A mobility service takes people who cannot walk up the stone steps of old hill towns, where no wheelchair or lift can go. It needs a powered leg exoskeleton with a seat. A trained carrier wears it and climbs with a passenger on the back, and the suit bears the passenger's weight down to the ground. The carrier keeps the balance, with two poles, and wears stiff winter boots.

The passenger can sit up but not hold on. If power fails or the carrier stops the suit, the legs must hold. A helper must then be able to lower the passenger without power. The carrier must be able to crouch for boarding. Light showers are normal.

Each suit is fitted to one carrier. The service's own workshop, a small precision machine shop, builds it. It cannot pay for steel moulds or dies, and one fitter does the assembly. This is a premium product: safety and low weight come before price.

| Need | Target or limit |
|---|---|
| Passenger | 80 kg |
| Steps on the route | risers up to 135 mm |
| Pace | one step every 4 s |
| Climbing on one charge | 15 min |
| Suit mass with batteries | 30 kg at most |
| Suit width, standing | 700 mm at most |
| Forward bend | hip 95°, knee 100° |
| Ankle | 15° back, 25° forward |
| Passenger restraint | 2 kN pull |
| Supply | below 60 V DC |
| Carrier's hip to knee, knee to ankle | 380 mm, 385 mm |
| Carrier's hip breadth, clothed | 350 mm |
| Volume | 3 suits a year |

# The design

**Where the passenger's weight acts**

The passenger weighs 785 N, and the distance behind the carrier's hips sets the size of everything else. In a forward-facing chair the passenger's knees come against the carrier's back, 88 mm behind the hip axis, and the centre of mass lies about 350 mm behind the knees. That puts the weight some 440 mm back. I let the passenger straddle a saddle instead, chest against a pad that leans forward. The centre of mass then lies about 370 mm behind the hips and 420 mm above them.

Upright, the passenger loads the hips with 785 N × 0.370 m = 290 N m. With a 30° stoop the centre of mass moves to 110 mm behind them, and one hip carries 86 N m.

The step up is worse. On a 135 mm riser the thigh is raised 46°, so the knee is 273 mm ahead of the hip. The knee takes 785 N × (0.273 + 0.110) m = 301 N m, and an estimated 356 N m with the carrier frame and packs. The chair would ask 349 N m for the passenger alone, and about 404 N m with the same frame and packs.

**One drive for four joints**

A ball screw on a 50 mm crank would need 6 kN for the knee's 301 N m, and about twice that for the same torque at the ends of a 115° swing. A rotary drive on the joint axis keeps its torque at every angle.

I use a strain-wave set, size 32 and 160:1, with an 85 mm frameless motor. At 27 A it gives 0.115 N m/A × 27 A × 160 × 0.75 = 373 N m; I count on 372 N m, the reducer's repeated peak. A 100:1 set would give 233 N m and fail on the step. Rated torque is 137 N m at 10 A, and speed is 132°/s.

The same drive serves hips and knees, so the shop makes one set of parts twelve times a year. The output runs in a crossed-roller ring. Its static tilt capacity is 17.4 kN × 0.098 m / 2 = 850 N m, against an estimated 215 N m on one leg.

**Holding without current**

A spring-applied brake of 3.2 N m sits on the motor shaft and holds 3.2 × 160 = 512 N m at the joint. It lies inside the rotor's bell; stacked behind the motor it would widen each side by 18 mm. A helper eases it off with a 3 mm key, kept under the pelvic hoop, through a plug in the drive's cap.

The absolute encoder reads a rod from the output hub, which runs through the hollow shaft to the outer end. A lip seal at the output and two O-rings at the rim keep rain out of the gear there. The brake sits at the shaft's outer end, where water could make it slip, so the motor cup is closed too. Neutral silicone sealant beds the encoder board over the shaft's end, the cup on its plate and the brake's screw heads, and fills the lead hole and the spare threads. An O-ring on the head of the brake's release screw covers the gap round it.

**Legs that pass torque without play**

Each link is a 40 × 25 × 3 tube in 6061-T6 over solid 7075 tangs. Two 6 mm spring pins, 40 mm apart, carry the torque: 372 N m / 0.040 m = 9.3 kN each. Screws and a picked shim take up the clearance.

At the driver board's screw holes the peak torque bends the tube to 110 MPa. On one leg the passenger and suit, 1,015 N, act 108 mm to the side of the shank tube and add 45 MPa. The sum of 155 MPa compares with a yield of about 240 MPa.

A hardened 8 mm pin in a notch stops each drive: 372 N m / 0.0585 m = 6.4 kN. One end of the knee's notch lies at straight.

**An ankle with a spring and no motor**

Driven ankles would add 1.15 kg of bought drive parts to each foot, where mass is hardest to swing. A fixed ankle could not follow the 40° that the brief asks for. I fit an air strut that leaves the foot free from 20° back to 10° forward, and then resists with 800 N rising to 1,500 N. On a lever of 146 mm it starts at 117 N m.

From end to end of the ankle's range, a strut with a fixed upper eye would need about 120 mm of stroke, and this one has 50 mm. So its upper eye rides 75 mm on a miniature rail before the strut begins to work.

The foot hangs on one side frame, so the boot can enter from the other side. The 15 mm axle, hollow and in quenched and tempered 42CrMo4, sees 1,015 N × 0.094 m = 95 N m, or about 300 MPa. Two tapered bearings carry it. A snowboard binding, bought complete, holds the boot.

**The carrier behind the back**

The frame is 25 mm square 6061 tube, TIG welded. Rails held only by the posts would see 400 N × 367 mm / 1,308 mm³ = 112 MPa with 800 N at the saddle's rear edge, which is about the yield of the welded metal. A diagonal brace meets each rail 132 mm behind the post, almost under the passenger's centre of mass. It shortens the lever to 223 mm and the stress to 68 MPa.

Four M8 bolts join the frame to lugs on a bent hoop round the pelvis, and solid cores keep the posts from crushing.

**Parts for three suits a year**

Housings, link ends and foot frames are milled from 7075, and round drive parts are turned. Pans and the equipment box are laser-cut sheet. Leg covers are sintered PA12, mostly 1.5 mm thick and painted, since they carry no leg load and need no mould. Cushions are poured foam under sewn cloth. The link tubes are sawn and the hoop is bent to the carrier's measurements.

**Wiring across moving joints**

Drivers in the central box would need 14 wires for each joint, 56 in all. I put a driver on each link, its transistors cooled through a gap pad into the tube. Two eight-core cables then leave the box for the legs, and the same eight lines go on over each knee.

Two packs in series give 44.4 V and 222 Wh. The stop button cuts the motor supply and the brakes' supply and leaves the controller alive. Load cells in the soles tell the drivers when a foot is off the ground; they then limit that leg to 78 N m, which the cuffs are sized for.

**Assembly and service**

Each drive is closed and sealed on the bench. Drives, tubes and ankle are then pinned into a leg, and the boards, foot and strut follow. The carrier is bolted to the hoop, the box clamped on, and the legs pinned and bolted to the hoop. The leg cables go in before the shells. A thigh shell comes off with three screws, and the knee cable snaps out of its eye. Changing packs means undoing the lid's four screws, which is slower than a latch.

**Check against the brief**

The model that follows still lacks two changes called for below, the stronger brakes and the hip hinges. Each guards against a fall, so it can't be released without them.

- Passenger, 80 kg: to be tested under load. The link tubes, axle and saddle rails worked out above stay below yield. Their fatigue at screw holes, shoulders and welds is still to be worked out, and any section that falls short thickened.
- 135 mm riser: to be tested. With a 30° stoop the knee needs an estimated 356 N m against 372 N m peak, and more than the peak if the carrier stays upright. The 16 N m to spare rest on an estimate, so the frame and packs must be weighed and the sum repeated; a knee that comes out short needs a larger drive. It is far above the rated 137 N m, so heat limits a long climb. If the load beats the motor the knee sinks, so while the load cells show that foot loaded, its driver must close the brake as soon as the encoder shows the knee bending against the controller's command. The rule, not yet programmed, leaves out a lifted leg, which it could lock in mid-stride.
- Pace: to be tested. An unloaded knee swings 95° in 0.72 s; the loaded lift is slower.
- 15 min of climbing: to be tested. The packs give 5 Ah / 14.5 A = 20 min at the highest mean current, but the motors may need rests. Their heat over a whole climb must be calculated, and their cooling improved if they do.
- Mass: estimated at 23.5 kg before the changes, to be weighed.
- Width: met as drawn, 615 mm over the knee caps; the stronger brakes and the hip hinges must fit in the 85 mm left.
- Hip and knee: met, 110° and 115° against 95° and 100°.
- Crouch for boarding: not shown. The joints bend far enough, but with the thighs at 75°, the shins at 25° and a 30° stoop the passenger's weight falls 0.31 m behind the ankles, and the heels end at 0.07 m. Whether the carrier's weight and poles balance that must be worked out; if not, the saddle needs a prop.
- Ankle: met, 20° back and 29° forward against 15° and 25°, but past 10° forward only against the strut.
- Restraint: the two buckles on the passenger's belts are rated 2.5 kN; sewn joints and anchors are to be tested.
- Supply: met, 50.4 V fully charged against 60 V.
- Carrier's sizes: met, 380 and 385 mm links and 354 mm between the hip pads for hips of 350 mm.
- Power loss: met in the 30° stoop, 512 N m against 356 N m. Missed if the carrier straightens up over the raised knee: the passenger alone then asks 785 N × 0.643 m = 505 N m, and the frame takes it past the brake. The drive needs a stronger brake, sized for that stance with the frame; it may widen the drive, and reducer, tubes and pins must be checked against its torque. The 10 ms before the brake closes is to be tested.
- Lowering without power: provided by the key, to be tested with a passenger.
- Showers: to be tested. The shells are open toward the leg, so the drives are sealed at output, rim and motor cup. The driver boards, the encoder boards outside the cup and the boards in the box, whose lid is slotted, are lacquered against water, with their sockets masked and greased.
- Volume: met, with no steel tooling. Cost: not costed.

Three more weaknesses remain open. Standing upright asks an estimated 310 N m of the two hips, above their joint rating of 274 N m, so the brakes must hold that stance, on a command that is still to be written. The hips have no sideways hinge, so side steps rely on give in frame and straps. A carrier who stumbles needs that step: each hip must get a sprung hinge that lets the leg swing outward only, so that the passenger doesn't tip sideways when one leg bears the load, and only as far as a stop, so that a leg set wide doesn't splay under it. Its stiffness and travel are still to be worked out, and it costs some weight and width. The ankle doesn't tilt sideways, so the grip of a sole that lands on its inner edge is to be tested; if it slips, the foot needs a sideways joint. The suit does not balance itself.

design.py (build123d, millimetres) builds the pieces and their assembly, and ends with product, the parts list, where each made piece names the folder of its shop programs. Its other words: bodies: what moves as one, the first standing still; joins: how the copies of a body hold; joints: a tree, each at 0 in the pose drawn; stops: copies that meet at the end of a range; loops: pins that close a linkage; couples: gears, screws, belts and cables; order: each copy with the way it comes from, and how far; show: about six seconds of the product at work; carries: the load of its use; yearly: how many are made in a year; spec: the ratings, loads, sizes and flows of such a product; drives: what moves each axis; tools: tool points with their payload; balances: it walks, flies, swims or balances; harnesses: wires and cables with their ends, holds and runs, cut to length. Part 1 of 5:

FILE: design.py
"""Powered two-leg suit with a saddle, which carries a passenger on the wearer's back.

Leg pieces are drawn for the right leg: X forward, Y up, Z outward, the origin on the link's upper axis.
Trunk pieces are placed from the middle between the hips: X forward, Y to the left, Z up.
"""
import functools
import math
from bisect import bisect
from collections import namedtuple
from itertools import accumulate

from build123d import *


# A set of like holes: their mouths, the way in, diameter, depth, "drill", "tap" or "ream", blind or through, countersink.
Holes = namedtuple("Holes", "spots way d depth kind blind sink", defaults=("drill", False, 0))
PITCH = {2.5: 0.45, 3: 0.5, 4: 0.7, 5: 0.8, 6: 1, 8: 1.25, 12: 1.75}
CLEAR = {2.5: 2.7, 3: 3.4, 4: 4.5, 5: 5.5, 6: 6.6, 8: 9}
SINK = {3: 6.72, 4: 8.96, 5: 11.2, 6: 13.44}  # ISO 10642 heads
RIVET_THREAD = {4: (-3.5, -8.5), 5: (-4.5, -10.5)}  # from the head of a set rivet nut
UP, DOWN = (0, 0, 1), (0, 0, -1)
LEAD, PRESS, NIP = 0.5, 0.006, 0.03  # lead-in of seats and pilots; interference of bearing seats k5 and N7; how far a clamped ring stands proud of its seat


def polar(r, angle):
    return r * math.cos(math.radians(angle)), r * math.sin(math.radians(angle))


def turned(x, y, angle):
    c, s = polar(1, angle)
    return x * c - y * s, x * s + y * c


def oblong(x0, x1, y0, y1, r=0):
    return [(x0, y0, r), (x1, y0, r), (x1, y1, r), (x0, y1, r)]


def bolt_circle(d, count, z, first=0):
    return [(*polar(d / 2, first + 360 * k / count), z) for k in range(count)]


def rivet_holes(spots, way, d, wall):
    """Holes for flush rivet nuts of that thread, in a tube's wall."""
    return Holes(spots, way, d + 2, wall, sink=d + 3)


# ---------------------------------------------------------------- skeleton
THIGH, SHANK, ANKLE_HEIGHT = 380, 385, 148
HIP_HALF, KNEE_OUT = 188, 22  # both hips turn on one line, and all leg axes are parallel to it; the knee drive stands further out than the hip drive
SIDES = ("right", "left")
POSE = {"right": {"hip": -3, "knee": 1, "ankle": 4}, "left": {"hip": 46, "knee": 65, "ankle": 19}}
RANGE = {"hip": (-20, 110), "knee": (0, 115), "ankle": (-20, 29)}
HIP_HEIGHT = ANKLE_HEIGHT + polar(THIGH, POSE["right"]["hip"])[0] + polar(SHANK, POSE["right"]["ankle"])[0]

# ---------------------------------------------------------------- drive of hips and knees, axis Z, tang toward -Y
RATIO, RATED_TORQUE, PEAK_TORQUE, JOINT_SPEED = 160, 137, 372, 132
DISC_R, DISC_Z0, DISC_Z1, DISC_SKIN, DISC_POCKET = 61, -3, 8, 1.5, 60  # the upper link's disc
DISC_GROOVE_R, DISC_GROOVE_W = 54, 10
STOP_BACKING, GROOVE_ENDS = 20, {"hip": (70, -155), "knee": (-2, -234)}  # angles: the rim stays solid so far behind each stop, and is grooved from there toward the arm
DISC_BLEND, RAMP_R, RAMP_ANGLE, RAMP_ROOT = 20, 64, 30, 10  # the arm flares into its disc, and thickens beyond the housing on a slope with a round root
NOTCH_R = DISC_GROOVE_R - DISC_GROOVE_W / 2
ROLLER_ID, ROLLER_OD, ROLLER_Z0, ROLLER_Z1 = 90, 106, 13, 21  # crossed-roller ring, full complement: 850 N m of static tilt, 215 on one leg
ROLLER_SHOULDER, ROLLER_SHIM_T, ROLLER_GAP = 94, 0.25, 0.3  # the inner ring is nipped by a shim picked to its width; the outer stands proud of its seat
ROLLER_TRACK, SPIGOT_TOP, HOUSING_Z0 = (ROLLER_ID + ROLLER_OD) / 2, ROLLER_Z0 - ROLLER_SHIM_T, ROLLER_Z0 + ROLLER_GAP
SEAL_ID, SEAL_OD, SEAL_Z1 = 96, 102, 12
HOUSING_D, HOUSING_BORE, HOUSING_TOP, RING_PCD, RING_Z0 = 120, 100.5, 41, 112, 8.5
LEDGE_Z, WAIST_D, COLLAR_TOP, SCALLOP_W = 30.5, 108, 23, 13
HUB_Z0, HUB_FLOOR, HUB_TOP, HUB_PCD, HUB_SCREWS, HUB_POCKET = 1, 7, 23, 76, 12, 85
SPLINE_D, SPLINE_PILOT, SPLINE_PCD, SPLINE_SCREWS, SPLINE_Z0, SPLINE_Z1 = 110, 90, 100, 12, 35, 49  # light strain-wave set, size 32
FLEX_D, FLEX_BOSS, FLEX_BORE, FLEX_PCD, FLEX_SCREWS, FLEX_FLOOR, FLEX_BOSS_Z = 82, 52, 32, 42, 12, 9, 11
GENERATOR_Z0, GENERATOR_HUB_TOP, GENERATOR_DISH = 36, 43, 50
O_RING_CORD, O_RING_W, O_RING_H = 1, 1.5, 0.8  # the grooves on both faces of the circular spline
PLATE_Z1, PLATE_HUB_D = 51, 30
BALL_ID, BALL_OD, BALL_W, BALL_Z = 15, 24, 5, (45, 70)  # bearings 6802; the upper one floats under a wave washer
WAVE_T, BALL_SHOULDER, BALL_LIP = 0.5, 17.4, 21
BALL_SEAT, JOURNAL = BALL_OD - PRESS, BALL_ID + PRESS
STATOR_D, STATOR_BORE, STATOR_Z0, STATOR_Z1 = 85, 63, 51.5, 71.5  # stator and brake stop on the cup's roof
ROTOR_D, ROTOR_BORE, ROTOR_Z0, ROTOR_Z1 = 62, 55, 54.5, 68.5
BELL_Z0, BELL_FLOOR, BELL_BORE, BELL_LIP = 51.5, 53, 53, 58  # the shaft's bell carries the rotor round the brake
BRAKE_D, BRAKE_BORE, BRAKE_Z0, BRAKE_PCD, BRAKE_LEAD_Z = 52, 29, 53.5, 44, 68.3
BRAKE_DISC_D, BRAKE_DISC_Z0, BRAKE_DISC_Z1, BRAKE_HUB_D, BRAKE_FLATS, BRAKE_HUB_TOP = 46, 55, 61, 28, 25, 62  # the upper bearing passes between the discs' flats
RELEASE_AT, RELEASE_D, RELEASE_TOP, KEY_FLATS = 33, 7, 78.5, 3  # two turns of this screw ease the brake off by hand
CUP_D, CUP_RIM_D, CUP_Z0, CUP_FLANGE, CUP_TOP, LEAD_HOLE_D, LEAD_HOLE_Z, LEAD_OUT = 88, 113, 46, 54.5, 76.5, 10, 65.5, 36  # the cup's rim centres it and the plate on the circular spline
CUP_GROOVE_R, CUP_GROOVE_Z = (27, 37.5), 74.5  # the brake's leads and its release lever cross over the stator in it
SHAFT_BORE, SHAFT_END, SHAFT_TOP, SHAFT_FLAT = 9, 32, 74.3, 6.5
SHAFT_GROOVE_D, SHAFT_GROOVE_W = 12, 1.35  # for DIN 6799 12, which takes the wave generator's thrust
SHAFT_GROOVE_Z = GENERATOR_Z0 - SHAFT_GROOVE_W
ROD_D, ROD_END, ROD_TOP, MAGNET_H = 8, 0, 73.7, 3
STOP_R, STOP_D, STOP_L, STOP_Z = 58.5, 8, 30, 1
LINK_W, LINK_H, LINK_WALL, LINK_Z, LINK_LEAN = 40, 25, 3, 16, 6  # link tube, leaning forward from the link's line
TUBE_TOP = LINK_Z + LINK_H
TANG_W, TANG_H, TANG_Z = 33.6, 18.7, LINK_Z + LINK_WALL
# Two spring pins, match-drilled through tube and tang, carry the drive's torque without play: 9.3 kN each at its peak, and 106 MPa of bending in the solid tang.
TANG_PIN_D, TANG_PIN_L, TANG_PIN_PITCH, TANG_BOLT_PITCH = 6, 26, 40, 20
PIN_PROUD = (TANG_PIN_L - LINK_H) / 2  # their chamfers stand out of the tube, except under the thigh cuff and the shank cover's tab
TANG_SHIM_W, TANG_SHIM_L, TANG_SHIM_T = 32, 50, 0.25  # picked to suit the tube's bore, so that the tang bears on both walls


def tang_pins(middle):
    return middle - TANG_PIN_PITCH / 2, middle + TANG_PIN_PITCH / 2


def tang_bolts(middle):
    return middle - TANG_BOLT_PITCH / 2, middle + TANG_BOLT_PITCH / 2


NECK_END, TANG_END, TANG_MID = 66, 120, 94
TANG_ROOT = 20  # the tang's outer face, which each step stretches, runs into the neck on this radius
COLLAR_BLEND, WAIST_BLEND = 11, 20  # into the neck; they run out before the tube's end
CAP_TURN, CAP_SCREW = 7, (34, -22)  # the blister points forward of the tube
CAP_SCREWS = [turned(k * CAP_SCREW[0], CAP_SCREW[1], CAP_TURN) for k in (1, -1)]
ENCODER_T, ENCODER_SCREWS, ENCODER_END = 1, [(-15, -16), (15, -16)], -CUP_D / 2 - 10
ENCODER_OUTLINE = [(-20, -21, 3), (-9, -27, 2), (-9, ENCODER_END, 1), (9, ENCODER_END, 1), (9, -27, 2), (20, -21, 3), (20, -10, 3), (12, 14, 8), (-12, 14, 8), (-20, -10, 3)]
GUIDE_SCREWS, GUIDE_T, GUIDE_TIE = [(-14, -38), (14, -38)], 4.1, -16  # the guide that carries the knee's bus over the encoder
DRIVER_W, DRIVER_L, DRIVER_AT, BOARD_T, SPACER_H = 52, 80, 170, 1.6, 3
DRIVER_SCREWS = [(x, y) for x in (-14, 14) for y in (-18, 18)]
BRIDGE_Y, GAP_PAD = 21, (20, 15, 2.5)  # the bridge's transistors lie under the board, press into the pad and pass their heat to the link tube

# Half sections (radius, z) of the turned pieces: outside from the bottom up, then inside from the bottom up.
HUB_SECTION = ([(ROLLER_ID / 2 - LEAD, HUB_Z0), (ROLLER_ID / 2 - 0.02, HUB_Z0 + LEAD), (ROLLER_ID / 2 - 0.02, ROLLER_Z0), (ROLLER_ID / 2, ROLLER_Z0 + LEAD), (ROLLER_ID / 2, ROLLER_Z1 - NIP), (ROLLER_SHOULDER / 2, ROLLER_Z1 - NIP), (ROLLER_SHOULDER / 2, HUB_TOP)],
               [(2, HUB_Z0), (2, HUB_FLOOR), (FLEX_BOSS / 2, HUB_FLOOR), (FLEX_BOSS / 2, HUB_FLOOR + 1), (HUB_POCKET / 2, HUB_FLOOR + 1), (HUB_POCKET / 2, HUB_TOP - LEAD), (HUB_POCKET / 2 + LEAD, HUB_TOP)])
RING_SECTION = ([(HOUSING_D / 2, RING_Z0), (HOUSING_D / 2, ROLLER_Z0)],
                [(SEAL_OD / 2 + LEAD, RING_Z0), (SEAL_OD / 2, RING_Z0 + LEAD), (SEAL_OD / 2, SEAL_Z1), (HOUSING_BORE / 2, SEAL_Z1), (HOUSING_BORE / 2, ROLLER_Z0)])
PLATE_SECTION = ([(PLATE_HUB_D / 2, BALL_Z[0] - 1), (PLATE_HUB_D / 2, SPLINE_Z1), (SPLINE_D / 2 - 0.03, SPLINE_Z1), (SPLINE_D / 2 - 0.03, PLATE_Z1)],
                 [(BALL_LIP / 2, BALL_Z[0] - 1), (BALL_LIP / 2, BALL_Z[0]), (BALL_SEAT / 2, BALL_Z[0]), (BALL_SEAT / 2, PLATE_Z1 - LEAD), (BALL_SEAT / 2 + LEAD, PLATE_Z1)])
CUP_SECTION = ([(CUP_RIM_D / 2, CUP_Z0), (CUP_RIM_D / 2, CUP_FLANGE - 2), (CUP_RIM_D / 2 - 2, CUP_FLANGE), (CUP_D / 2, CUP_FLANGE), (CUP_D / 2, CUP_TOP - LEAD), (CUP_D / 2 - LEAD, CUP_TOP)],
               [(SPLINE_D / 2 + LEAD, CUP_Z0), (SPLINE_D / 2, CUP_Z0 + LEAD), (SPLINE_D / 2, PLATE_Z1), (STATOR_D / 2 + LEAD, PLATE_Z1), (STATOR_D / 2, PLATE_Z1 + LEAD), (STATOR_D / 2, STATOR_Z1),
                (BALL_OD / 2 + LEAD, STATOR_Z1), (BALL_OD / 2, STATOR_Z1 + LEAD), (BALL_OD / 2, BALL_Z[1] + BALL_W + WAVE_T), (BALL_LIP / 2, BALL_Z[1] + BALL_W + WAVE_T), (BALL_LIP / 2, CUP_TOP)])
SHAFT_SECTION = ([(JOURNAL / 2 - LEAD, SHAFT_END), (JOURNAL / 2, SHAFT_END + LEAD), (JOURNAL / 2, SHAFT_GROOVE_Z), (SHAFT_GROOVE_D / 2, SHAFT_GROOVE_Z), (SHAFT_GROOVE_D / 2, GENERATOR_Z0), (JOURNAL / 2, GENERATOR_Z0),
                  (JOURNAL / 2, BALL_Z[0] + BALL_W), (BALL_SHOULDER / 2, BALL_Z[0] + BALL_W), (BALL_SHOULDER / 2, BELL_Z0), (BELL_LIP / 2, BELL_Z0), (BELL_LIP / 2, ROTOR_Z0), (ROTOR_BORE / 2 - 0.02, ROTOR_Z0),
                  (ROTOR_BORE / 2 - 0.02, ROTOR_Z1 - 0.3), (ROTOR_BORE / 2 - 0.3, ROTOR_Z1), (BALL_SHOULDER / 2, ROTOR_Z1), (BALL_SHOULDER / 2, BALL_Z[1]), (JOURNAL / 2, BALL_Z[1]), (JOURNAL / 2, SHAFT_TOP - LEAD), (JOURNAL / 2 - LEAD, SHAFT_TOP)],
                 [(SHAFT_BORE / 2, SHAFT_END), (SHAFT_BORE / 2, SHAFT_TOP)])
ROD_SECTION = ([(1.5, ROD_END), (2, ROD_END + LEAD), (2, HUB_FLOOR - 1.5), (1.5, HUB_FLOOR - 1.5), (1.5, HUB_FLOOR), (ROD_D / 2, HUB_FLOOR), (ROD_D / 2, ROD_TOP)],
               [(0, ROD_END), (0, ROD_TOP - MAGNET_H), (3.05, ROD_TOP - MAGNET_H), (3.05, ROD_TOP)])

DISC_HOLES = [Holes(bolt_circle(HUB_PCD, HUB_SCREWS, DISC_Z0, 15), UP, CLEAR[5], HUB_Z0 - DISC_Z0, sink=SINK[5])]
HUB_HOLES = [Holes(bolt_circle(HUB_PCD, HUB_SCREWS, HUB_Z0, 15), UP, 5, HUB_FLOOR + 1 - HUB_Z0, "tap"), Holes(bolt_circle(FLEX_PCD, FLEX_SCREWS, HUB_Z0, 15), UP, 5, HUB_FLOOR - HUB_Z0, "tap"),
             Holes(bolt_circle(67, HUB_SCREWS, HUB_Z0) + bolt_circle(20, 4, HUB_Z0), UP, 10, HUB_FLOOR + 1 - HUB_Z0)]  # for lightness
FLEX_HOLES = Holes([(x, y, FLEX_BOSS_Z) for x, y, _ in HUB_HOLES[1].spots], DOWN, CLEAR[5], FLEX_BOSS_Z - HUB_FLOOR)
RING_HOLES = [Holes(bolt_circle(RING_PCD, 12, RING_Z0, 15), UP, CLEAR[3], ROLLER_Z0 - RING_Z0, sink=SINK[3]), Holes([(0, -STOP_R, RING_Z0)], UP, STOP_D + 0.5, ROLLER_Z0 - RING_Z0)]


def spline_spots(z):
    return bolt_circle(SPLINE_PCD, SPLINE_SCREWS, z, 15)


PLATE_HOLES = [Holes(spline_spots(PLATE_Z1), DOWN, CLEAR[4], PLATE_Z1 - SPLINE_Z1)]
CUP_HOLES = [Holes(spline_spots(CUP_FLANGE), DOWN, CLEAR[4], CUP_FLANGE - PLATE_Z1),
             Holes([(k * x, y, CUP_TOP) for x, y in CAP_SCREWS + GUIDE_SCREWS[:1] for k in (1, -1)], DOWN, 3, CUP_TOP - STATOR_Z1, "tap"),  # for a right and a left shell, and the bus guide
             Holes([(x, y, CUP_TOP) for x, y in ENCODER_SCREWS], DOWN, 2.5, CUP_TOP - STATOR_Z1, "tap"),
             Holes([(0, -CUP_D / 2, LEAD_HOLE_Z)], (0, 1, 0), LEAD_HOLE_D, 4),
             Holes(bolt_circle(BRAKE_PCD, 3, CUP_TOP, 30), DOWN, CLEAR[3], CUP_TOP - STATOR_Z1, sink=SINK[3]),
             Holes([(0, RELEASE_AT, CUP_TOP)], DOWN, RELEASE_D + 0.5, CUP_TOP - CUP_GROOVE_Z)]
BRAKE_HOLES = Holes([(x, y, STATOR_Z1) for x, y, _ in CUP_HOLES[4].spots], DOWN, 3, 6.5)
HOUSING_HOLES = [Holes([(x, y, HOUSING_Z0) for x, y, _ in RING_HOLES[0].spots], UP, 3, 6.5, "tap", True),
                 Holes([(0, -STOP_R, HOUSING_Z0)], UP, STOP_D, 19, "ream", True),
                 Holes(spline_spots(HOUSING_TOP), DOWN, 4, 7.6, "tap", True),
                 Holes([(0, -s, TANG_Z) for s in tang_bolts(TANG_MID)], UP, 6, TANG_H, "tap"),
                 Holes([(0, -s, TANG_Z) for s in tang_pins(TANG_MID)], UP, TANG_PIN_D, TANG_H)]
COLLAR_HOLES = [Holes([(*polar(HOUSING_D / 2, a), 18)], (*polar(-1, a), 0), 4, 3, blind=True) for a in range(-30, 211, 30)]  # for a pin spanner


def on_link(s, across=0):
    """The point s down the link tube, in the link's frame."""
    return turned(across, -s, LINK_LEAN)


# ---------------------------------------------------------------- links
THIGH_END, ARM_TANG, ARM_MID = 270, 208, 234  # the tubes are cut to suit the wearer
SHANK_END, BLOCK_TANG, BLOCK_MID = 295, 242, 268
THIGH_SCREW, SHANK_SCREW, COVER_SCREWS = (29, -281), (27, -232), [(17, -253), (35, -253)]


def tang_holes(middle, drop, top):
    """For the screws and pins of a tang that points up the link tube, from the axis that lies drop below the link's origin."""
    return [Holes([(on_link(s)[0], on_link(s)[1] + drop, top) for s in spots], DOWN, d, TANG_H, kind) for spots, d, kind in ((tang_bolts(middle), 6, "tap"), (tang_pins(middle), TANG_PIN_D, "drill"))]


ARM_HOLES = [*DISC_HOLES, *tang_holes(ARM_MID, THIGH, DISC_Z0 + TANG_H), Holes([(THIGH_SCREW[0], THIGH_SCREW[1] + THIGH, DISC_Z0 + TANG_H)], DOWN, 3, 7, "tap", True)]
ARM_POCKET, ARM_FLOOR = [(18, 73, 6.5), (39, 64, 6.5), (39, 93, 6.5), (21, 93, 6.5)], -1
HOOP_H, HOOP_Z, HOOP_START, HOOP_LEG, HOOP_R = 50, 45, 72, 57, 75  # pelvic hoop, tube 50 x 25 x 3, bent to the wearer's width
HOOP_TANG, HOOP_TANG_MID = 54, 28
HIP_GUSSET, HIP_RELIEF = [(1 - HOOP_START, 32.5, 9), (1 - HOOP_START, 4, 30), (-52, -24, 0)], 24  # its corner is relieved into the tang, round the hoop's end
HIP_POCKET_D, HIP_POCKET_AT, HIP_BORE_D, HIP_BORE_PITCH = 26, (-50, 48), 12, 23  # for lightness
HIP_PAD_D, HIP_PAD_T = 116, 8  # 354 between the pads
HIP_HOLES = [*DISC_HOLES, Holes([(-HOOP_START - s, HOOP_Z, DISC_Z0 + TANG_H) for s in tang_bolts(HOOP_TANG_MID)], DOWN, 8, TANG_H, "tap"),
             Holes([(-HOOP_START - s, HOOP_Z, DISC_Z0 + TANG_H) for s in tang_pins(HOOP_TANG_MID)], DOWN, TANG_PIN_D, TANG_H),
             Holes([(-HOOP_START - HOOP_TANG_MID, HOOP_Z + k * HIP_BORE_PITCH / 2, DISC_Z0 + TANG_H) for k in (1, -1)], DOWN, HIP_BORE_D, TANG_H)]

# ---------------------------------------------------------------- shells
WALL = 1.5
BARREL_R, BARREL_Z0, BARREL_Z1, CAP_R, CAP_Z = 59, 27, 70, 53, 89
FLARE_D = 156  # the thigh shell's inner edges clear the knee arm's flare
BLISTER_L, BLISTER_W, BLISTER_AT, BLISTER_Z = 168, 58, 64, 96
DIMPLE_D, DIMPLE_H, KEY_HOLE_D = 9, 0.4, 5  # over the brake's release screw
LOOM_Z, LOOM_D = 83.3, 5.2  # where the bus crosses the knee, under the cap
HIP_CABLE_D, GROMMET_D, GROMMET_AT, GROMMET_WAY, MOUNT_H = 7, 10, (-37.5, -54, 48), (*polar(1, 172), 0), 3.2
# Rows: y, rear, front, inner edge, outer face.
THIGH_ROWS = [(-12, -38, 66, 12, 62), (-60, -39, 70, 12, 75), (-108, -34, 72, 12, 84), (-156, -22, 72, 14, 89), (-204, -17, 70, 17, 94), (-252, -13, 66, 20, 97), (-300, -4, 59, 25, 96), (-348, 2, 49, 32, 91)]
SHANK_ROWS = [(-7, -20, 66, 10, 58), (-50, -22, 72, 10, 72), (-93, -23, 71, 10, 77), (-136, -22, 63, 14, 75), (-179, -19, 58, 17, 70), (-222, -14, 57, 17, 65), (-265, -8, 56, 17, 60)]
COVER_OUTLINE = [(-50, -226, 12), (-50, -305, 10), (-36, -345, 4), (60, -345, 4), (60, -265.5, 4), (-13, -265.5, 0), (-18, -226, 8)]
COVER_Z0, COVER_Z1 = 17, 66
COVER_BEVELS = [Plane((60, -312, 52), z_dir=(0.74, -0.45, 1)), Plane((-36, -240, COVER_Z1), z_dir=(-0.2, 0.7, 1))]  # its lower front and upper rear corners
LAMP_AT, LAMP_L, LAMP_W = (-50, -272, 39), 52, 20
ANKLE_DISC_Z0, ANKLE_DISC_Z1, SLOT_R, SLOT_L, SLOT_W = 16, 58, 29, 22, 5

# ---------------------------------------------------------------- ankle and foot, from the ankle axis
BLOCK_T, BLOCK_Z = 27, TANG_Z + TANG_H / 2
AXLE_D, AXLE_BEARING_D, AXLE_BEARING_W = 15, 35, 11.75  # bearings 30202 back to back, set by the sleeve between them
AXLE_CONE_W, AXLE_CUP_W, AXLE_BORE = 11, 10, 7
AXLE_SEAT, AXLE_SHOULDER = AXLE_BEARING_D - 0.02, BLOCK_T / 2 - AXLE_BEARING_W
BRACKET_BOLTS, DISC_SCREWS = [(46, 58), (46, 82)], [(14, 66), (30, 66)]
BLOCK_HOLES = [*tang_holes(BLOCK_MID, SHANK, TANG_H / 2), Holes([(x, y, BLOCK_T / 2) for x, y in BRACKET_BOLTS], DOWN, 6, BLOCK_T, "tap"),
               *[Holes([(x, y, k * BLOCK_T / 2) for x, y in DISC_SCREWS], (0, 0, -k), 3, 6.5, "tap", True) for k in (1, -1)]]
BLOCK_WINDOW = [(-5, 24, 6.5), (27, 16, 6.5), (45, 46, 6.5), (34, 59, 6.5), (10, 59, 6.5)]
BRACKET_T, SPINE_T = 30, 16  # at its bolts, and under the rail
STRUT_Z = KNEE_OUT + BLOCK_Z - BLOCK_T / 2 - BRACKET_T / 2  # the strut's plane
STRUT_L, STRUT_STROKE, TOE_PIN, SLIDER_X = 190, 50, (202, -72), 96
STRUT_BEARS = 10
RAIL_X, RAIL_W, RAIL_H, RAIL_SCREWS = 58, 12, 8, [28 + 25 * k for k in range(5)]  # miniature guide MGN12H
CARRIAGE_L, CARRIAGE_W, CARRIAGE_H, CARRIAGE_PITCH = 45.4, 27, 13, 20
CLEVIS_L, CLEVIS_BASE, CLEVIS_PIN, EAR_R, CLEVIS_GAP, PIN_D = 28, 9, SLIDER_X - RAIL_X - CARRIAGE_H, 7, 12.4, 8
SLIDER_L = 48  # the slider's ends, which take the stops' blows, stand beyond the carriage's
BUFFER_T, BUFFER_W, LUG_X = 3, 9, RAIL_X + CARRIAGE_H + CLEVIS_BASE


def slider_height(ankle):
    """The strut's upper eye above the ankle axis."""
    x, y = turned(*TOE_PIN, min(ankle, STRUT_BEARS))
    return y + math.sqrt(STRUT_L ** 2 - (x - SLIDER_X) ** 2)


def strut_length(ankle):
    return math.dist(turned(*TOE_PIN, ankle), (SLIDER_X, slider_height(ankle)))


LUG_LOW, LUG_HIGH = slider_height(RANGE["ankle"][0]) - SLIDER_L / 2 - BUFFER_T, slider_height(STRUT_BEARS) + SLIDER_L / 2 + BUFFER_T
GUARD_SCREW, MAST_R = (69, 182), 3.5
MAST_TOP = GUARD_SCREW[1] + MAST_R + 0.5
BRACKET_OUTLINE = [(56, LUG_LOW - 6, 2), (LUG_X, LUG_LOW - 6, 2), (LUG_X, LUG_LOW, 0), (RAIL_X, LUG_LOW, 4.2), (RAIL_X, LUG_HIGH, 4.2), (LUG_X, LUG_HIGH, 0), (LUG_X, LUG_HIGH + 4, 2),
                   (GUARD_SCREW[0] + MAST_R, LUG_HIGH + 9, 7), *[(GUARD_SCREW[0] + k * MAST_R, MAST_TOP, 3) for k in (1, -1)], (GUARD_SCREW[0] - MAST_R, LUG_HIGH + 9, 7), (49, LUG_HIGH + 9, 7),
                   (45, 106, 20), (38, 90, 6), (38, 48, 6), (52, 32, 20)]
BRACKET_BOSS = oblong(38, 54, BRACKET_BOLTS[0][1] - 7, BRACKET_BOLTS[1][1] + 7, 7)
GUARD_OUTLINE = [(46, 9, 0), (77, 9, 6), (77, MAST_TOP - 26, 14), (88, MAST_TOP - 14, 6), (88, MAST_TOP + 5, 10), (46, MAST_TOP + 3, 0)]
GUARD_CHEEK = [(60.5, 12, 0), (72, 12, 4), (72, 64, 4), (60.5, 64, 0), (60.5, 39.5, 0), (51, 39.5, 0), (46, 31, 0)]  # blends the guard into the ankle disc
BRACKET_HOLES = [Holes([(x, y, BRACKET_T / 2) for x, y in BRACKET_BOLTS], DOWN, 6.2, BRACKET_T),  # close, for bolts in shear
                 Holes([(*GUARD_SCREW, SPINE_T / 2)], DOWN, 3, SPINE_T, "tap"),
                 Holes([(RAIL_X, RAIL_SCREWS[0], 0)], (-1, 0, 0), 3, 7, "tap"), Holes([(RAIL_X, h, 0) for h in RAIL_SCREWS[1:]], (-1, 0, 0), 3, 5.5, "tap", True)]
CLEVIS_SPOTS = [(x * CARRIAGE_PITCH / 2, z * CARRIAGE_PITCH / 2) for x in (1, -1) for z in (1, -1)]
CLEVIS_HOLES = [Holes([(0, CLEVIS_PIN, CARRIAGE_W / 2)], DOWN, PIN_D, CARRIAGE_W, "ream"), Holes([(x, CLEVIS_BASE, z) for x, z in CLEVIS_SPOTS], (0, -1, 0), CLEAR[3], CLEVIS_BASE)]
CLIP_Z = -CARRIAGE_W - 0.95
PIN_SECTION = ([(3.5, CLIP_Z - 1.5), (3.98, CLIP_Z - 1), (3.98, CLIP_Z), (3, CLIP_Z), (3, CLIP_Z + 0.75), (3.98, CLIP_Z + 0.75), (3.98, 0), (5.5, 0), (5.5, 1.5), (5, 2)], [(0, CLIP_Z - 1.5), (0, 2)])  # groove for DIN 6799 6
TREAD_T, FOOT_PLATE_T = 8, 6
SOLE = -ANKLE_HEIGHT + TREAD_T + FOOT_PLATE_T  # top of the foot plate
FRAME_Z0, FRAME_WEB, FRAME_Z1 = STRUT_Z - 13, STRUT_Z - 1, STRUT_Z + 13
FRAME_R, TOE_TOP = 55, TOE_PIN[1] - CLEVIS_PIN
FRAME_OUTLINE = [(-50, 5, 0), (-66, -40, 40), (-68, SOLE, 0), (-23, SOLE, 0), (-19, -105, 30), (-1, -66, 8), (166, -108, 8), (176, SOLE, 0), (222, SOLE, 0), (222, TOE_TOP, 2), (184, TOE_TOP, 3.5), (175, -84, 10), (40, -20, 0)]
# A solid spine, 22 wide, is left from the axle to the heel: 130 MPa under the 93 N m of standing on one leg.
FRAME_POCKETS = [[(6, -22, 6.5), (26, -18, 6.5), (160, -83, 6.5), (156, -100, 6.5), (2, -61, 6.5)], [(-50, -8, 6.5), (-18, -8, 6.5), (-24, -58, 20), (-43, -103, 6.5), (-63, -103, 6.5), (-62, -42, 6.5)]]
FRAME_FLOOR, FRAME_RIM, FRAME_HUB_R, FRAME_CROWN = 1.5, 2, 19, [(-70, -4, 0), (0, -4, 0), (10, -10, 0), (70, -18, 0), (70, 70, 0), (-70, 70, 0)]  # above the axle the disc is only a shield
SOLE_BOLTS, HEEL_SCREW, TOE_SCREW = (-58, -34, 186, 210), (-55, -110), (202, -107)
FRAME_HOLES = [Holes([(0, 0, FRAME_WEB)], UP, AXLE_D, FRAME_Z1 - FRAME_WEB, "ream"), Holes([(x, y, FRAME_Z1) for x, y in (HEEL_SCREW, TOE_SCREW)], DOWN, 3, 7.5, "tap", True),
               Holes([(x, SOLE, STRUT_Z) for x in SOLE_BOLTS], (0, 1, 0), 6, 13, "tap", True),
               Holes([(TOE_PIN[0] + x, TOE_TOP, STRUT_Z + z) for x, z in CLEVIS_SPOTS], (0, -1, 0), 3, 8.5, "tap", True)]
AXLE_STACK = KNEE_OUT + BLOCK_Z + BLOCK_T / 2 - FRAME_WEB  # from the axle's head to its washer
SHIM_T, SLEEVE_L = AXLE_STACK - BLOCK_T - (FRAME_Z1 - FRAME_WEB), BLOCK_T - 2 * AXLE_CONE_W  # the sleeve is faced to suit its pair of bearings
AXLE_SECTION = ([(11.5, -4), (12, -3.5), (12, 0), (7.49, 0), (7.49, AXLE_STACK + 0.7), (7.2, AXLE_STACK + 1), (5.3, AXLE_STACK + 1), (5.3, AXLE_STACK + 2.5), (6, AXLE_STACK + 2.5), (6, AXLE_STACK + 12.4), (5.4, AXLE_STACK + 13)],
                [(AXLE_BORE / 2, -4), (AXLE_BORE / 2, AXLE_STACK + 13)])
AXLE_FLATS = 21
FOOT_MID = -58  # the boot's middle line
PLATE_OUTLINE = [(-72, -50, 40), (70, -56, 200), (165, -66, 60), (226, -24, 50), (226, 96, 6), (172, 96, 6), (150, 70, 20), (0, 70, 20), (-20, 96, 6), (-72, 96, 6)]
# The bars at heel and toe widen toward the side frame, and run into its seats on large radii
PLATE_WINDOWS = [[(-60, -40, 25), (28, -40, 10), (28, 50, 15), (-42, 50, 25)], [(92, -42, 10), (184, -42, 25), (210, -20, 25), (194, 51, 25), (92, 51, 10)], oblong(49, 71, -42, 58, 10)]
BINDING_BOLTS = [(60 + x, z) for x in (-20, 20) for z in (-20, 20)]  # snowboard 4 x 4 pattern
BINDING_T, BINDING_HALF, SENSOR_X, SENSOR_D, SENSOR_H = 6, 64, (-38, 150), 30, 5
DUCT_W, DUCT_H, DUCT_BORE, DUCT_X, DUCT_HALF = 14, 4.6, 3.4, 5, 46  # roofs the sole sensors' wires
TREADS = {"Heel tread": (-70, 52), "Toe tread": (222, 84)}  # from the foot's end to its waist
TREAD_IN, TREAD_OUT, WING_OUT, WING_L = -52, 70, 94, 50

# ---------------------------------------------------------------- cuffs; their paths are seen from above: x forward, y inward from the link tube
WEB_T, STITCH = 2, 0.3  # what is flat beds so far into a curved strap
LAP, BIGHT_R, RING_WIRE, RING_PITCH = WEB_T + 0.1, 1.5 * WEB_T, 3, 11  # a strap that is doubled back through a ring
BIGHT_AT = (RING_PITCH - RING_WIRE - WEB_T) / 2 + BIGHT_R
THIGH_CUFF_AT, THIGH_CUFF_H, THIGH_CUFF_T, THIGH_CUFF_R, THIGH_CUFF_X = -233, 74, 4, 82, 14  # 490 round inside; 170 MPa at the 78 N m to which the drivers hold a leg whose sole is unloaded
THIGH_CUFF_WRAP, THIGH_PAD_T, CUFF_LIP, CUFF_BAR, CUFF_SLOT = 135, 8, 62, 8, 5
CUFF_WINDOW_AT, CUFF_WINDOW_L, CUFF_WINDOW_W = 182, 104, 32  # under the strap
THIGH_RING_AT, THIGH_LAP_END, SHIN_RING_AT, SHIN_LAP_END = 55, 150, 56, 200  # the straps close by hook and loop from the ring to there
WASHER_T = 1.6  # ISO 7093 M6
SHIN_R, SHIN_X, SHIN_Y, CALF_X, SHIN_STRAP_AT, CUFF_STRAP_W = 60, 2, 82, -16, -184, 50
BAND_W, BAND_T, BAND_FOOT, BAND_AT, BAND_SCREW, BAND_END = 25, 4, 7, (-146, -222), 17, 42
SHIN_TOP, SHIN_BOTTOM, CALF_TOP, CALF_BOTTOM, SHIN_T, PAD_T = -78, -268, -112, -272, 4.2, 5
SHIN_PAD_L, SHIN_PAD_PROUD = 200, 20
SHIN_SCREWS = (-28, 28)
SKIN_ANGLES = (-18, 4, 222, 196)  # two amplifiers for the front of the thigh and two for its back


def link_holes(middle):
    """For the tangs' screws, the driver board and the tangs' pins."""
    return [Holes([(0, -s, LINK_Z) for s in tang_bolts(TANG_MID) + tang_bolts(middle)], UP, CLEAR[6], LINK_WALL), Holes([(x, y - DRIVER_AT, TUBE_TOP) for x, y in DRIVER_SCREWS], DOWN, 3, LINK_WALL, "tap"),
            Holes([(0, -s, LINK_Z) for s in tang_pins(TANG_MID) + tang_pins(middle)], UP, TANG_PIN_D, LINK_H)]


THIGH_TUBE_HOLES = link_holes(ARM_MID)
SHANK_TUBE_HOLES = [*link_holes(BLOCK_MID), Holes([(*turned(x, y, -LINK_LEAN), TUBE_TOP) for x, y in (SHANK_SCREW, *COVER_SCREWS)], DOWN, 3, LINK_WALL, "tap"),
                    rivet_holes([(*turned(BAND_SCREW, y, -LINK_LEAN), LINK_Z) for y in BAND_AT], UP, 5, LINK_WALL)]

# A strip that is cut flat and bent: start, heading, moves (a length, or an angle and a radius) of its middle, width, thickness.
Strip = namedtuple("Strip", "start heading moves width t")


def arc_strip(r, a0, a1, width, t):
    """A strip rolled about the origin, with r its outside radius."""
    return Strip(polar(r - t / 2, a0), a0 + 90, [(a1 - a0, r - t / 2)], width, t)


def reeved(stops, width, t=WEB_T):
    """A strap drawn taut from a point round circles (x, y, radius) to a point; it passes a negative radius clockwise."""
    runs = []
    for (x0, y0, r0), (x1, y1, r1) in zip(stops, stops[1:]):
        apart = math.hypot(x1 - x0, y1 - y0)
        runs.append((math.degrees(math.atan2(y1 - y0, x1 - x0) - math.asin((r1 - r0) / apart)), math.sqrt(apart ** 2 - (r1 - r0) ** 2)))
    moves = [runs[0][1]]
    for (*_, r), (before, _), (after, length) in zip(stops[1:], runs, runs[1:]):
        moves += [((after - before) % math.copysign(360, r), abs(r)), length]
    return Strip(stops[0][:2], runs[0][0], moves, width, t)


def layer(circle, way, out=0):
    """The circle so much further out, passed anticlockwise (1) or clockwise (-1)."""
    return (*circle[:2], way * (abs(circle[2]) + out))


def beside(circle, angle, out=0, along=0, r=0):
    """A stop near the circle's point at that angle: so far out, and so far anticlockwise along its tangent."""
    x, y = turned(abs(circle[2]) + out, along, angle)
    return circle[0] + x, circle[1] + y, r


def bight(circle, angle, bar, way):
    """Where a strap on the circle turns back round the anticlockwise (1) or clockwise (-1) bar of the ring at that angle."""
    return beside(circle, angle, BIGHT_R, bar * BIGHT_AT, way * BIGHT_R)


SHIN_STRAP_R = SHIN_R - BAND_T + WEB_T / 2
ON_THIGH, ON_SHIN, ON_CALF = (THIGH_CUFF_X, THIGH_CUFF_R, THIGH_CUFF_R + WEB_T / 2), (SHIN_X, SHIN_Y, SHIN_STRAP_R), (CALF_X, SHIN_Y, SHIN_STRAP_R)

# ---------------------------------------------------------------- carrier
TUBE, TUBE_WALL, POST_Y, POST_FOOT, POST_TOP = 25, 2, 112, -52, 96
HOOP_MID = DISC_Z0 - LINK_WALL + LINK_H / 2
HOOP_Y = HIP_HALF + HOOP_MID
HOOP_END, HOOP_BACK = (-HOOP_START, -HOOP_Y), -HOOP_START - HOOP_LEG - HOOP_R
HOOP_SPAN = HOOP_Y - HOOP_R  # half of its straight back
HOOP_MOVES = [HOOP_LEG, (-90, HOOP_R), 2 * HOOP_SPAN, (-90, HOOP_R), HOOP_LEG]
POST_X = HOOP_BACK - LINK_H / 2 - TUBE / 2
SEAT_TILT, BRACE_ANGLE, BRACE_FOOT = 15, 53, -44  # the saddle rises rearward, and the pad leans forward as much
CROSS_AT, THIN_WALL = (127, 254, 380), 1.5
RAIL_L = CROSS_AT[-1] + TUBE / 2
UPRIGHT_L, UPRIGHT_Y, PAD_BEND, PAD_TUBE_L = 330, 60, 26, 200  # the uprights rise plumb and then turn forward, so that they follow the pad's face
LUG_T, LUG_BOLTS, LUG_BORE = 16, (-14, 14), 8.2
CORE_W, CORE_L = TUBE - 2 * TUBE_WALL - 0.3, 44  # the bolts clamp the posts through solid cores
LUG_Y, WING_NUT_Z, POST_SLEEVE_D = POST_Y + TUBE / 2, -14, 6
SADDLE_PAN, SADDLE_PAN_T = (30, 400, 124), 1.5  # from, to, half width
SADDLE_CELL = (44, 80)  # only here, under the pad's foot, are the saddle's foam and pan open
SADDLE_SCREWS = [(-u, k * POST_Y) for u in (60, 320) for k in (1, -1)]
PAD_PAN_FROM, PAD_PAN_W, PAD_PAN_T, UPRIGHT_SCREWS, PAD_TUBE_SCREW = 70, 204, 1, (100, 280), 160
PAD_PAN_X, PAD_PAN_R = -(TUBE + PAD_PAN_T) / 2, 1.5 * PAD_PAN_T
PAD_PAN_GAIN = (-PAD_PAN_X - PAD_PAN_R) * math.tan(math.radians(PAD_BEND / 2))  # outside the bend it is longer than the tubes
CLOTH = 1
SEAM, PAD_SEAM = TUBE + SADDLE_PAN_T, 14.5  # the saddle's seam above the posts, and the pad's behind them
# Cushion rows: along, half width, height above the seam, fullness.
SADDLE_ROWS = [(SADDLE_PAN[0], 132, 56, 5), (110, 133, 58, 5), (230, 133, 58, 5), (340, 133, 55, 5), (422, 132, 48, 5)]
HEM_STUDS = (170, 226, 282, 338)
BELLY_ROWS = [(222, 133, 38, 10), (280, 133, 36, 10), (340, 133, 34, 10), (422, 132, 33, 10)]
PAD_ROWS = [(86, 139, 70, 4), (160, 140, 78, 4), (250, 140, 96, 3.5), (330, 139, 117, 3.5), (410, 138, 117, 3.5), (490, 136, 100, 3.5), (570, 132, 70, 3.5), (678, 128, 66, 3.5)]
CHEST_ROWS, CHEST_Y = [(326, 44, 117, 6), (370, 44, 120, 6), (420, 44, 116, 6), (490, 43, 99, 6), (530, 42, 84, 6)], 76  # two blocks stand out under the passenger's chest
BOLSTER_ROWS = [(30, 136, 84, 5), (120, 139, 102, 5), (235, 140, 81, 7), (290, 140, 66, 4), (350, 139, 62, 4), (430, 138, 76, 4), (500, 136, 100, 4), (555, 132, 136, 3.5), (678, 128, 140, 3.5)]
BOX_SHIM_T = 1  # picked to suit the welded frame
BOX_W, BOX_L, BOX_H, BOX_T, BOX_AT, BOX_FLOOR = 2 * (POST_Y - BOX_SHIM_T) - TUBE, 150, 57, 1.2, 98, 30
CLAMP_AT, CLAMP_L, CLAMP_W, CLAMP_H, CLAMP_SCREW, CLAMP_GAP = (68, 142), 54, 22, 31.5, 19, 0.6
CLAMP_CELLS, CLAMP_CELL_W, CLAMP_CELL_DEPTH = (-9, 0, 9), 6.5, 2  # ribs stand between them
LID_LIP, LID_SCREWS, LID_SCREW_Z, LID_SLOTS = 15, (-80, 80), BOX_H - 8, (-45, 45)
GLAND_X, SWITCH_X, STOP_GLAND_X, PANEL_Z = 36, -12, 12, 27
PACK, PACK_X, TAPE_T = (42, 132, 50), 71, 2
MAIN_W, MAIN_L, MAIN_Y, STANDOFF_H = 96, 72, 2, 8
MAIN_SCREWS = [(x, y) for x in (-43, 43) for y in (-31, 31)]
COMPUTER_Y, COMPUTER_SCREWS = 54, [(x, y) for x in (-29, 29) for y in (-11.5, 11.5)]  # Raspberry Pi Zero hole pattern
BACK_X = -88  # the wearer's back
# The back plate is a channel from the hoop to the stays: 105 MPa when the corset's belts pull with 600 N
BACK_FACE, BACK_HALF, BACK_BEND, BACK_SCREWS, PAN_T = BACK_X - WEB_T, 46, 5, (-28, 0, 28), 2
BACK_FLAT, BACK_NECK, BACK_FLANGE = BACK_HALF - 2 * PAN_T, BACK_HALF - 3 * PAN_T, ((84, 16), (210, 16), (345, 11))  # the flanges' depth at these heights
BACK_FOOT, BACK_HEEL = HOOP_Z + HOOP_H / 2, HOOP_BACK - LINK_H / 2 + 1
STAY_D, STAY_Z, YOKE_W, YOKE_END = 14, 372, 45, -148
BACK_EARS, BACK_WINDOW, FOOT_WINDOW = oblong(-UPRIGHT_Y - 13, UPRIGHT_Y + 13, STAY_Z - 20, STAY_Z + 20, 8), oblong(-24, 24, 236, 328, 12), oblong(-176, -114, -22, 22, 12)
CORSET_L, CORSET_W, CORSET_R, CORSET_T, CORSET_Z = 226, 264, 95, 4, (42, 246)
CORSET_OPENS, BELT_LAP_END, STOP_AT = -42, 14, -66  # angles on its front corners
BELT_Z, BELT_W = [62 + 47 * k for k in range(4)], 38
BELT_SCREWS = [(y, z) for z in BELT_Z[1:] for y in (-26, 26)]
# The belts' way round the corset's corners: right front, left front, left rear, right rear.
ON_CORSET = [(BACK_X + CORSET_L / 2 + i * (CORSET_L / 2 - CORSET_R), j * (CORSET_W / 2 - CORSET_R), CORSET_R + WEB_T / 2) for i, j in ((1, -1), (1, 1), (-1, 1), (-1, -1))]
CORSET_MID = -(WEB_T + CORSET_T) / 2
EYE_T, EYE_BAR, EYE_L, WIDE_EYE_L = 1, 5, 22, 40  # the webbing eyes by which buckles and anchors are sewn on
EYE_R, BAR_R = 1 + EYE_T / 2, EYE_BAR / math.sqrt(2) + WEB_T / 2
WIDE_WEB, NARROW_WEB, EDGING_W = 44, 29, 8
UNDER_BAR = EYE_BAR / 2 - BAR_R  # webbing that is looped round a buckle's bar, from the buckle's underside


def buckle_half(web):
    """From the middle of the buckle for that webbing to either end."""
    return 0.7 * (web + 9)


SHOULDER_Y, SHOULDER_W, SHOULDER_T = 98, 54, 5
SHOULDER_WEB_Y, SHOULDER_WEB_OUT, SHOULDER_SPARE = SHOULDER_Y + (SHOULDER_W - NARROW_WEB) / 2 + 2, (SHOULDER_T + WEB_T) / 2, 8
ON_SHOULDER = [(BACK_X + SHOULDER_T / 2 + 150, 396, -150), (29, 492, -70), (-140, 416, -250)]
SHOULDER_FALL, SHOULDER_TIP = -12, 62  # where the strap leaves its last curve, and its straight end
SHOULDER_BUCKLE = SHOULDER_TIP - EYE_L - buckle_half(NARROW_WEB)
SIDE_Y = LUG_Y + LUG_T  # the plane of the passenger's side straps
WEB_Y = SIDE_Y + WEB_T / 2
# The passenger's belts are drawn in tight. Let out, the chest belt gains 400 and the hip belt 300.
CHEST_BUCKLE, HIP_BUCKLE = -58, (-176, 104)
# The hip belt's ends are webbing loops, bar-tacked over 65 mm, in slotted plates under the carrier's bolts: 190 MPa at 2.5 kN.
ANCHOR_T, ANCHOR_BAR, ANCHOR_SLOT, ANCHOR_X, ANCHOR_FOOT = 4, 10, 7, (POST_X - 15, POST_X + 15), HOOP_Z - HOOP_H / 2
ANCHOR_R, SLING_X, SLING_BAR = (ANCHOR_T + WEB_T) / 2, ANCHOR_X[1] - ANCHOR_BAR, HIP_BUCKLE[0] + buckle_half(WIDE_WEB) - EYE_BAR / 2
STRAP_OUT, STRAP_BAR = ANCHOR_R + LAP, 2 * HIP_BUCKLE[0] - SLING_BAR  # the side strap, outward from the anchor's middle plane
ANCHOR_Y, TAB_AT, TAB_SLOPE, TAB_L = SIDE_Y + ANCHOR_T / 2, (-217, 95), 71, 156
HIP_BELT_Y = ANCHOR_Y + STRAP_OUT - (WEB_T + PAD_T) / 2
ON_CHEST = [(-156, WEB_Y + WEB_T - 70, 70), (-156, 70 - WEB_Y, 70)]
HIP_BELT_AT, ON_HIPS, HIP_BELT_LEAVES, HIP_BELT_RUN, HIP_LOCK_RUN = 140, (-103, 52, 110), 81, 87, 32
HIP_WEB_OUT, HIP_BELT_W, HIP_CORNER = (PAD_T + WEB_T) / 2, 85, (-199, 14 - HIP_BELT_Y, 14)
# The side strap from the side, above the buckle's middle. Where it is gathered into the buckle it is drawn flat
SIDE_STRAP = [(-222, -WIDE_WEB / 2, 0), (-214, -WIDE_WEB / 2, 0), (-214, WIDE_WEB / 2, 0), (-366, 214, 0), (-384, 178, 0), (-384, 164, 0)]


def on_hip_belt(run, out=0, r=0):
    """A stop so far forward on the hip belt's straight left end."""
    return beside(ON_HIPS, HIP_BELT_LEAVES, out, -run, r)


def on_shoulder(run, out=0, r=0):
    """A stop so far down the shoulder strap's straight end."""
    return beside(ON_SHOULDER[2], SHOULDER_FALL, out, -run, r)


STRIPS = {
    "Thigh cuff": Strip((CUFF_LIP, THIGH_CUFF_T / 2), 180, [CUFF_LIP - THIGH_CUFF_X, (-THIGH_CUFF_WRAP, THIGH_CUFF_R - THIGH_CUFF_T / 2)], THIGH_CUFF_H, THIGH_CUFF_T),

    "Thigh pad": Strip((44, THIGH_CUFF_T + THIGH_PAD_T / 2), 180, [44 - THIGH_CUFF_X, (-THIGH_CUFF_WRAP - 4, THIGH_CUFF_R - THIGH_CUFF_T - THIGH_PAD_T / 2)], THIGH_CUFF_H, THIGH_PAD_T),
    "Thigh strap": reeved([beside(ON_THIGH, 242, 0, 4), layer(ON_THIGH, -1), bight(ON_THIGH, THIGH_RING_AT, 1, 1), layer(ON_THIGH, 1, LAP), beside(ON_THIGH, THIGH_LAP_END, LAP, 4)], CUFF_STRAP_W),
    # Both ends are sewn into eyes, one round the ring and one round the cuff's bar, to which it is bonded against chafing.
    "Ring strap": reeved([beside(ON_THIGH, -22, -LAP, 4), layer(ON_THIGH, -1, -LAP), *[(x, THIGH_CUFF_T / 2, (THIGH_CUFF_T + WEB_T) / 2) for x in (CUFF_LIP - CUFF_BAR, CUFF_LIP)], ON_THIGH,
                          bight(ON_THIGH, THIGH_RING_AT, -1, -1), layer(ON_THIGH, -1, LAP), beside(ON_THIGH, 18, LAP, -4)], CUFF_STRAP_W),
    "Shin pad": arc_strip(SHIN_R - BAND_T - SHIN_T, -48, 48, SHIN_PAD_L, PAD_T),
    "Calf pad": arc_strip(SHIN_R - BAND_T + PAD_T, 148, 212, 38, PAD_T),
    "Shin strap": reeved([beside(ON_CALF, SHIN_LAP_END, LAP, 4), layer(ON_CALF, -1, LAP), layer(ON_SHIN, -1, LAP), bight(ON_SHIN, SHIN_RING_AT, 1, -1), ON_SHIN, ON_CALF, ON_SHIN,
                          bight(ON_SHIN, SHIN_RING_AT, -1, -1), layer(ON_SHIN, -1, LAP), beside(ON_SHIN, 14, LAP, -4)], CUFF_STRAP_W),
    "Pad pan": Strip((PAD_PAN_X, PAD_PAN_FROM), 90, [UPRIGHT_L + PAD_PAN_GAIN - PAD_PAN_FROM, (-PAD_BEND, PAD_PAN_R), PAD_TUBE_L + PAD_PAN_GAIN], PAD_PAN_W, PAD_PAN_T),
    "Box lid": Strip((-BOX_L / 2 - BOX_T / 2, BOX_H - LID_LIP), 90, [LID_LIP - BOX_T, (-90, 1.5 * BOX_T), BOX_L - 2 * BOX_T, (-90, 1.5 * BOX_T), LID_LIP - BOX_T], BOX_W - 1, BOX_T),
    "Corset": reeved([beside(ON_CORSET[0], CORSET_OPENS + 4, CORSET_MID, -5), *[layer(corner, 1, CORSET_MID) for corner in ON_CORSET + ON_CORSET[:1]], beside(ON_CORSET[0], CORSET_OPENS - 4, CORSET_MID, 5)],
                     CORSET_Z[1] - CORSET_Z[0], CORSET_T),
    # One end is sewn round the ring; the other is drawn through it, and closes by hook and loop.
    "Corset belt": reeved([beside(ON_CORSET[1], BELT_LAP_END, LAP, 4), layer(ON_CORSET[1], -1, LAP), layer(ON_CORSET[0], -1, LAP), bight(ON_CORSET[0], CORSET_OPENS, 1, -1), *ON_CORSET, ON_CORSET[0],
                           bight(ON_CORSET[0], CORSET_OPENS, -1, -1), layer(ON_CORSET[0], -1, LAP), beside(ON_CORSET[0], CORSET_OPENS - 34, LAP, -4)], BELT_W),
    "Chest plate": Strip((BACK_X + CORSET_L + PAD_T / 2, 224), 90, [24, (-16, 60), 58], 150, PAD_T),
    "Shoulder strap": reeved([(BACK_X + SHOULDER_T / 2, STAY_Z - YOKE_W / 2, 0), *ON_SHOULDER, on_shoulder(SHOULDER_TIP)], SHOULDER_W, SHOULDER_T),
    "Shoulder web": reeved([beside(ON_SHOULDER[1], 100, SHOULDER_WEB_OUT, 4), *[layer(curve, -1, SHOULDER_WEB_OUT) for curve in ON_SHOULDER[1:]],
                            on_shoulder(SHOULDER_BUCKLE - buckle_half(NARROW_WEB) + EYE_BAR / 2, SHOULDER_WEB_OUT + BAR_R, BAR_R),
                            layer(ON_SHOULDER[2], 1, SHOULDER_WEB_OUT + LAP), beside(ON_SHOULDER[2], SHOULDER_SPARE, SHOULDER_WEB_OUT + LAP, 30)], NARROW_WEB),
    # The yoke is bolted to the stays; it carries the shoulder straps and both ends of the chest belt.
    "Yoke": reeved([(YOKE_END, -WEB_Y, 0), *[(BACK_FACE + WEB_T / 2 - 4, k * (WEB_Y - 4), 4) for k in (-1, 1)], (YOKE_END, WEB_Y, 0)], YOKE_W),
    "Chest belt": reeved([(0, WEB_Y + WEB_T, 0), *ON_CHEST, (CHEST_BUCKLE - buckle_half(WIDE_WEB) + EYE_BAR / 2, -WEB_Y - WEB_T - BAR_R, -BAR_R),
                          *[layer(corner, -1, LAP) for corner in ON_CHEST[::-1]], beside(ON_CHEST[0], 100, LAP, -4)], WIDE_WEB),
    "Hip belt": reeved([on_hip_belt(HIP_BELT_RUN), ON_HIPS, HIP_CORNER, (-174, -HIP_BELT_Y, 0)], HIP_BELT_W, PAD_T),
    "Belt edging": reeved([on_hip_belt(HIP_BELT_RUN, HIP_WEB_OUT), *[layer(curve, 1, HIP_WEB_OUT) for curve in (ON_HIPS, HIP_CORNER)], beside(HIP_CORNER, 215, HIP_WEB_OUT, 3)], EDGING_W),
    "Buckle tab": reeved([(ANCHOR_X[1] + 2, LAP - ANCHOR_R, 0), (SLING_BAR, LAP - ANCHOR_R + BAR_R, BAR_R), (SLING_BAR, STRAP_OUT + BAR_R, BAR_R), (SLING_BAR - BAR_R - BIGHT_R, ANCHOR_R + BIGHT_R, -BIGHT_R),
                          (SLING_X, 0, ANCHOR_R), (SLING_BAR, -ANCHOR_R, 0)], WIDE_WEB),
    "Side strap": reeved([(SIDE_STRAP[0][0], STRAP_OUT, 0), (STRAP_BAR, STRAP_OUT + BAR_R, BAR_R), (STRAP_BAR - 16, STRAP_OUT + LAP + 6, -6), (STRAP_BAR - 66, STRAP_OUT + LAP, 0)], WIDE_WEB),
    "Belt tab": reeved([(TAB_L, -WEB_T / 2, 0), (26, -WEB_T / 2 - 10, 10), (ANCHOR_BAR, 0, -ANCHOR_R), (0, 0, -ANCHOR_R), (ANCHOR_BAR, 0, -ANCHOR_R), (26, LAP - WEB_T / 2 + 10, 10), (92, LAP - WEB_T / 2, 0)], BELT_W),
    "Hip strap": reeved([beside(ON_HIPS, 135, HIP_WEB_OUT, 4), layer(ON_HIPS, -1, HIP_WEB_OUT), on_hip_belt(HIP_LOCK_RUN - BIGHT_AT, HIP_WEB_OUT + BIGHT_R, BIGHT_R),
                         layer(ON_HIPS, 1, HIP_WEB_OUT + LAP), beside(ON_HIPS, 180, HIP_WEB_OUT + LAP, 125)], NARROW_WEB),
    "Lock strap": reeved([(38, WEB_Y + WEB_T, 0), (14, WEB_Y + WEB_T + 6, -6), on_hip_belt(HIP_BELT_RUN, HIP_WEB_OUT - 6, 6), on_hip_belt(HIP_LOCK_RUN + BIGHT_AT, HIP_WEB_OUT + BIGHT_R, -BIGHT_R),
                          on_hip_belt(HIP_LOCK_RUN + 22, HIP_WEB_OUT + LAP + 10, 10), on_hip_belt(HIP_BELT_RUN - 4, HIP_WEB_OUT + LAP)], NARROW_WEB),
    "Wide eye": reeved([(WIDE_EYE_L, UNDER_BAR, 0), (-EYE_BAR / 2, EYE_BAR / 2, -BAR_R), (9, UNDER_BAR + LAP + 4, 4), (WIDE_EYE_L, UNDER_BAR + LAP, 0)], WIDE_WEB),
    "Narrow eye": Strip((EYE_L, -EYE_T / 2), 180, [EYE_L + EYE_BAR, (-90, EYE_R), EYE_BAR - 2, (-90, EYE_R), EYE_BAR, (-90, EYE_R), EYE_BAR - 2 * EYE_R - 0.1, (90, EYE_R), EYE_L - 2 * EYE_R], NARROW_WEB, EYE_T),
}
STRIP_FLAPS = {"Side strap": [(x, -z, r) for x, z, r in SIDE_STRAP]}  # in the plane of a strip's first run, which lies along X


# ---------------------------------------------------------------- lofts, outlines, holes
def section(x, y0, y1, z0, z1, n, mid, slope, side):
    """The outline across X at x: y0 to y1 wide at height mid, z0 to z1 high. n: 2 an ellipse, 3 full, 6 nearly square; (above, below) if they differ. Both halves lean in from mid by slope, the draft."""
    y, half, edges = (y0 + y1) / 2, (y1 - y0) / 2, []
    for high, power in zip((z1 - mid, z0 - mid), n if isinstance(n, tuple) else (n, n)):
        if abs(high) < 1e-6:
            edges.append(Edge.make_line((x, y1, mid), (x, y0, mid)))
            continue
        lean = min(slope * abs(high), 0.6 * half)
        turns = [k * math.pi / 400 for k in range(401)]
        rise = [abs(math.sin(t)) ** (2 / power) if 0 < k < 400 else 0 for k, t in enumerate(turns)]
        fine = [Vector(x, y + (half - lean * r) * math.copysign(abs(math.cos(t)) ** (2 / power), math.cos(t)), mid + high * r) for t, r in zip(turns, rise)]
        run = [0, *accumulate((b - a).length for a, b in zip(fine, fine[1:]))]
        spots = [(bisect(run, s := run[-1] * k / 12) - 1, s) for k in range(1, 12)]
        points = [fine[0], *(fine[i] + (fine[i + 1] - fine[i]) * ((s - run[i]) / (run[i + 1] - run[i])) for i, s in spots), fine[-1]]
        ways = [Vector(0, -lean, way * high).normalized() * (run[-1] / 12) for way in (1, -1)]
        edges.append(Edge.make_spline(points, ways, parameters=list(range(13)), scale=False))
    return Wire([edges[side < 0], Edge.make_line((x, y0, mid), (x, y1, mid))] if side else edges)
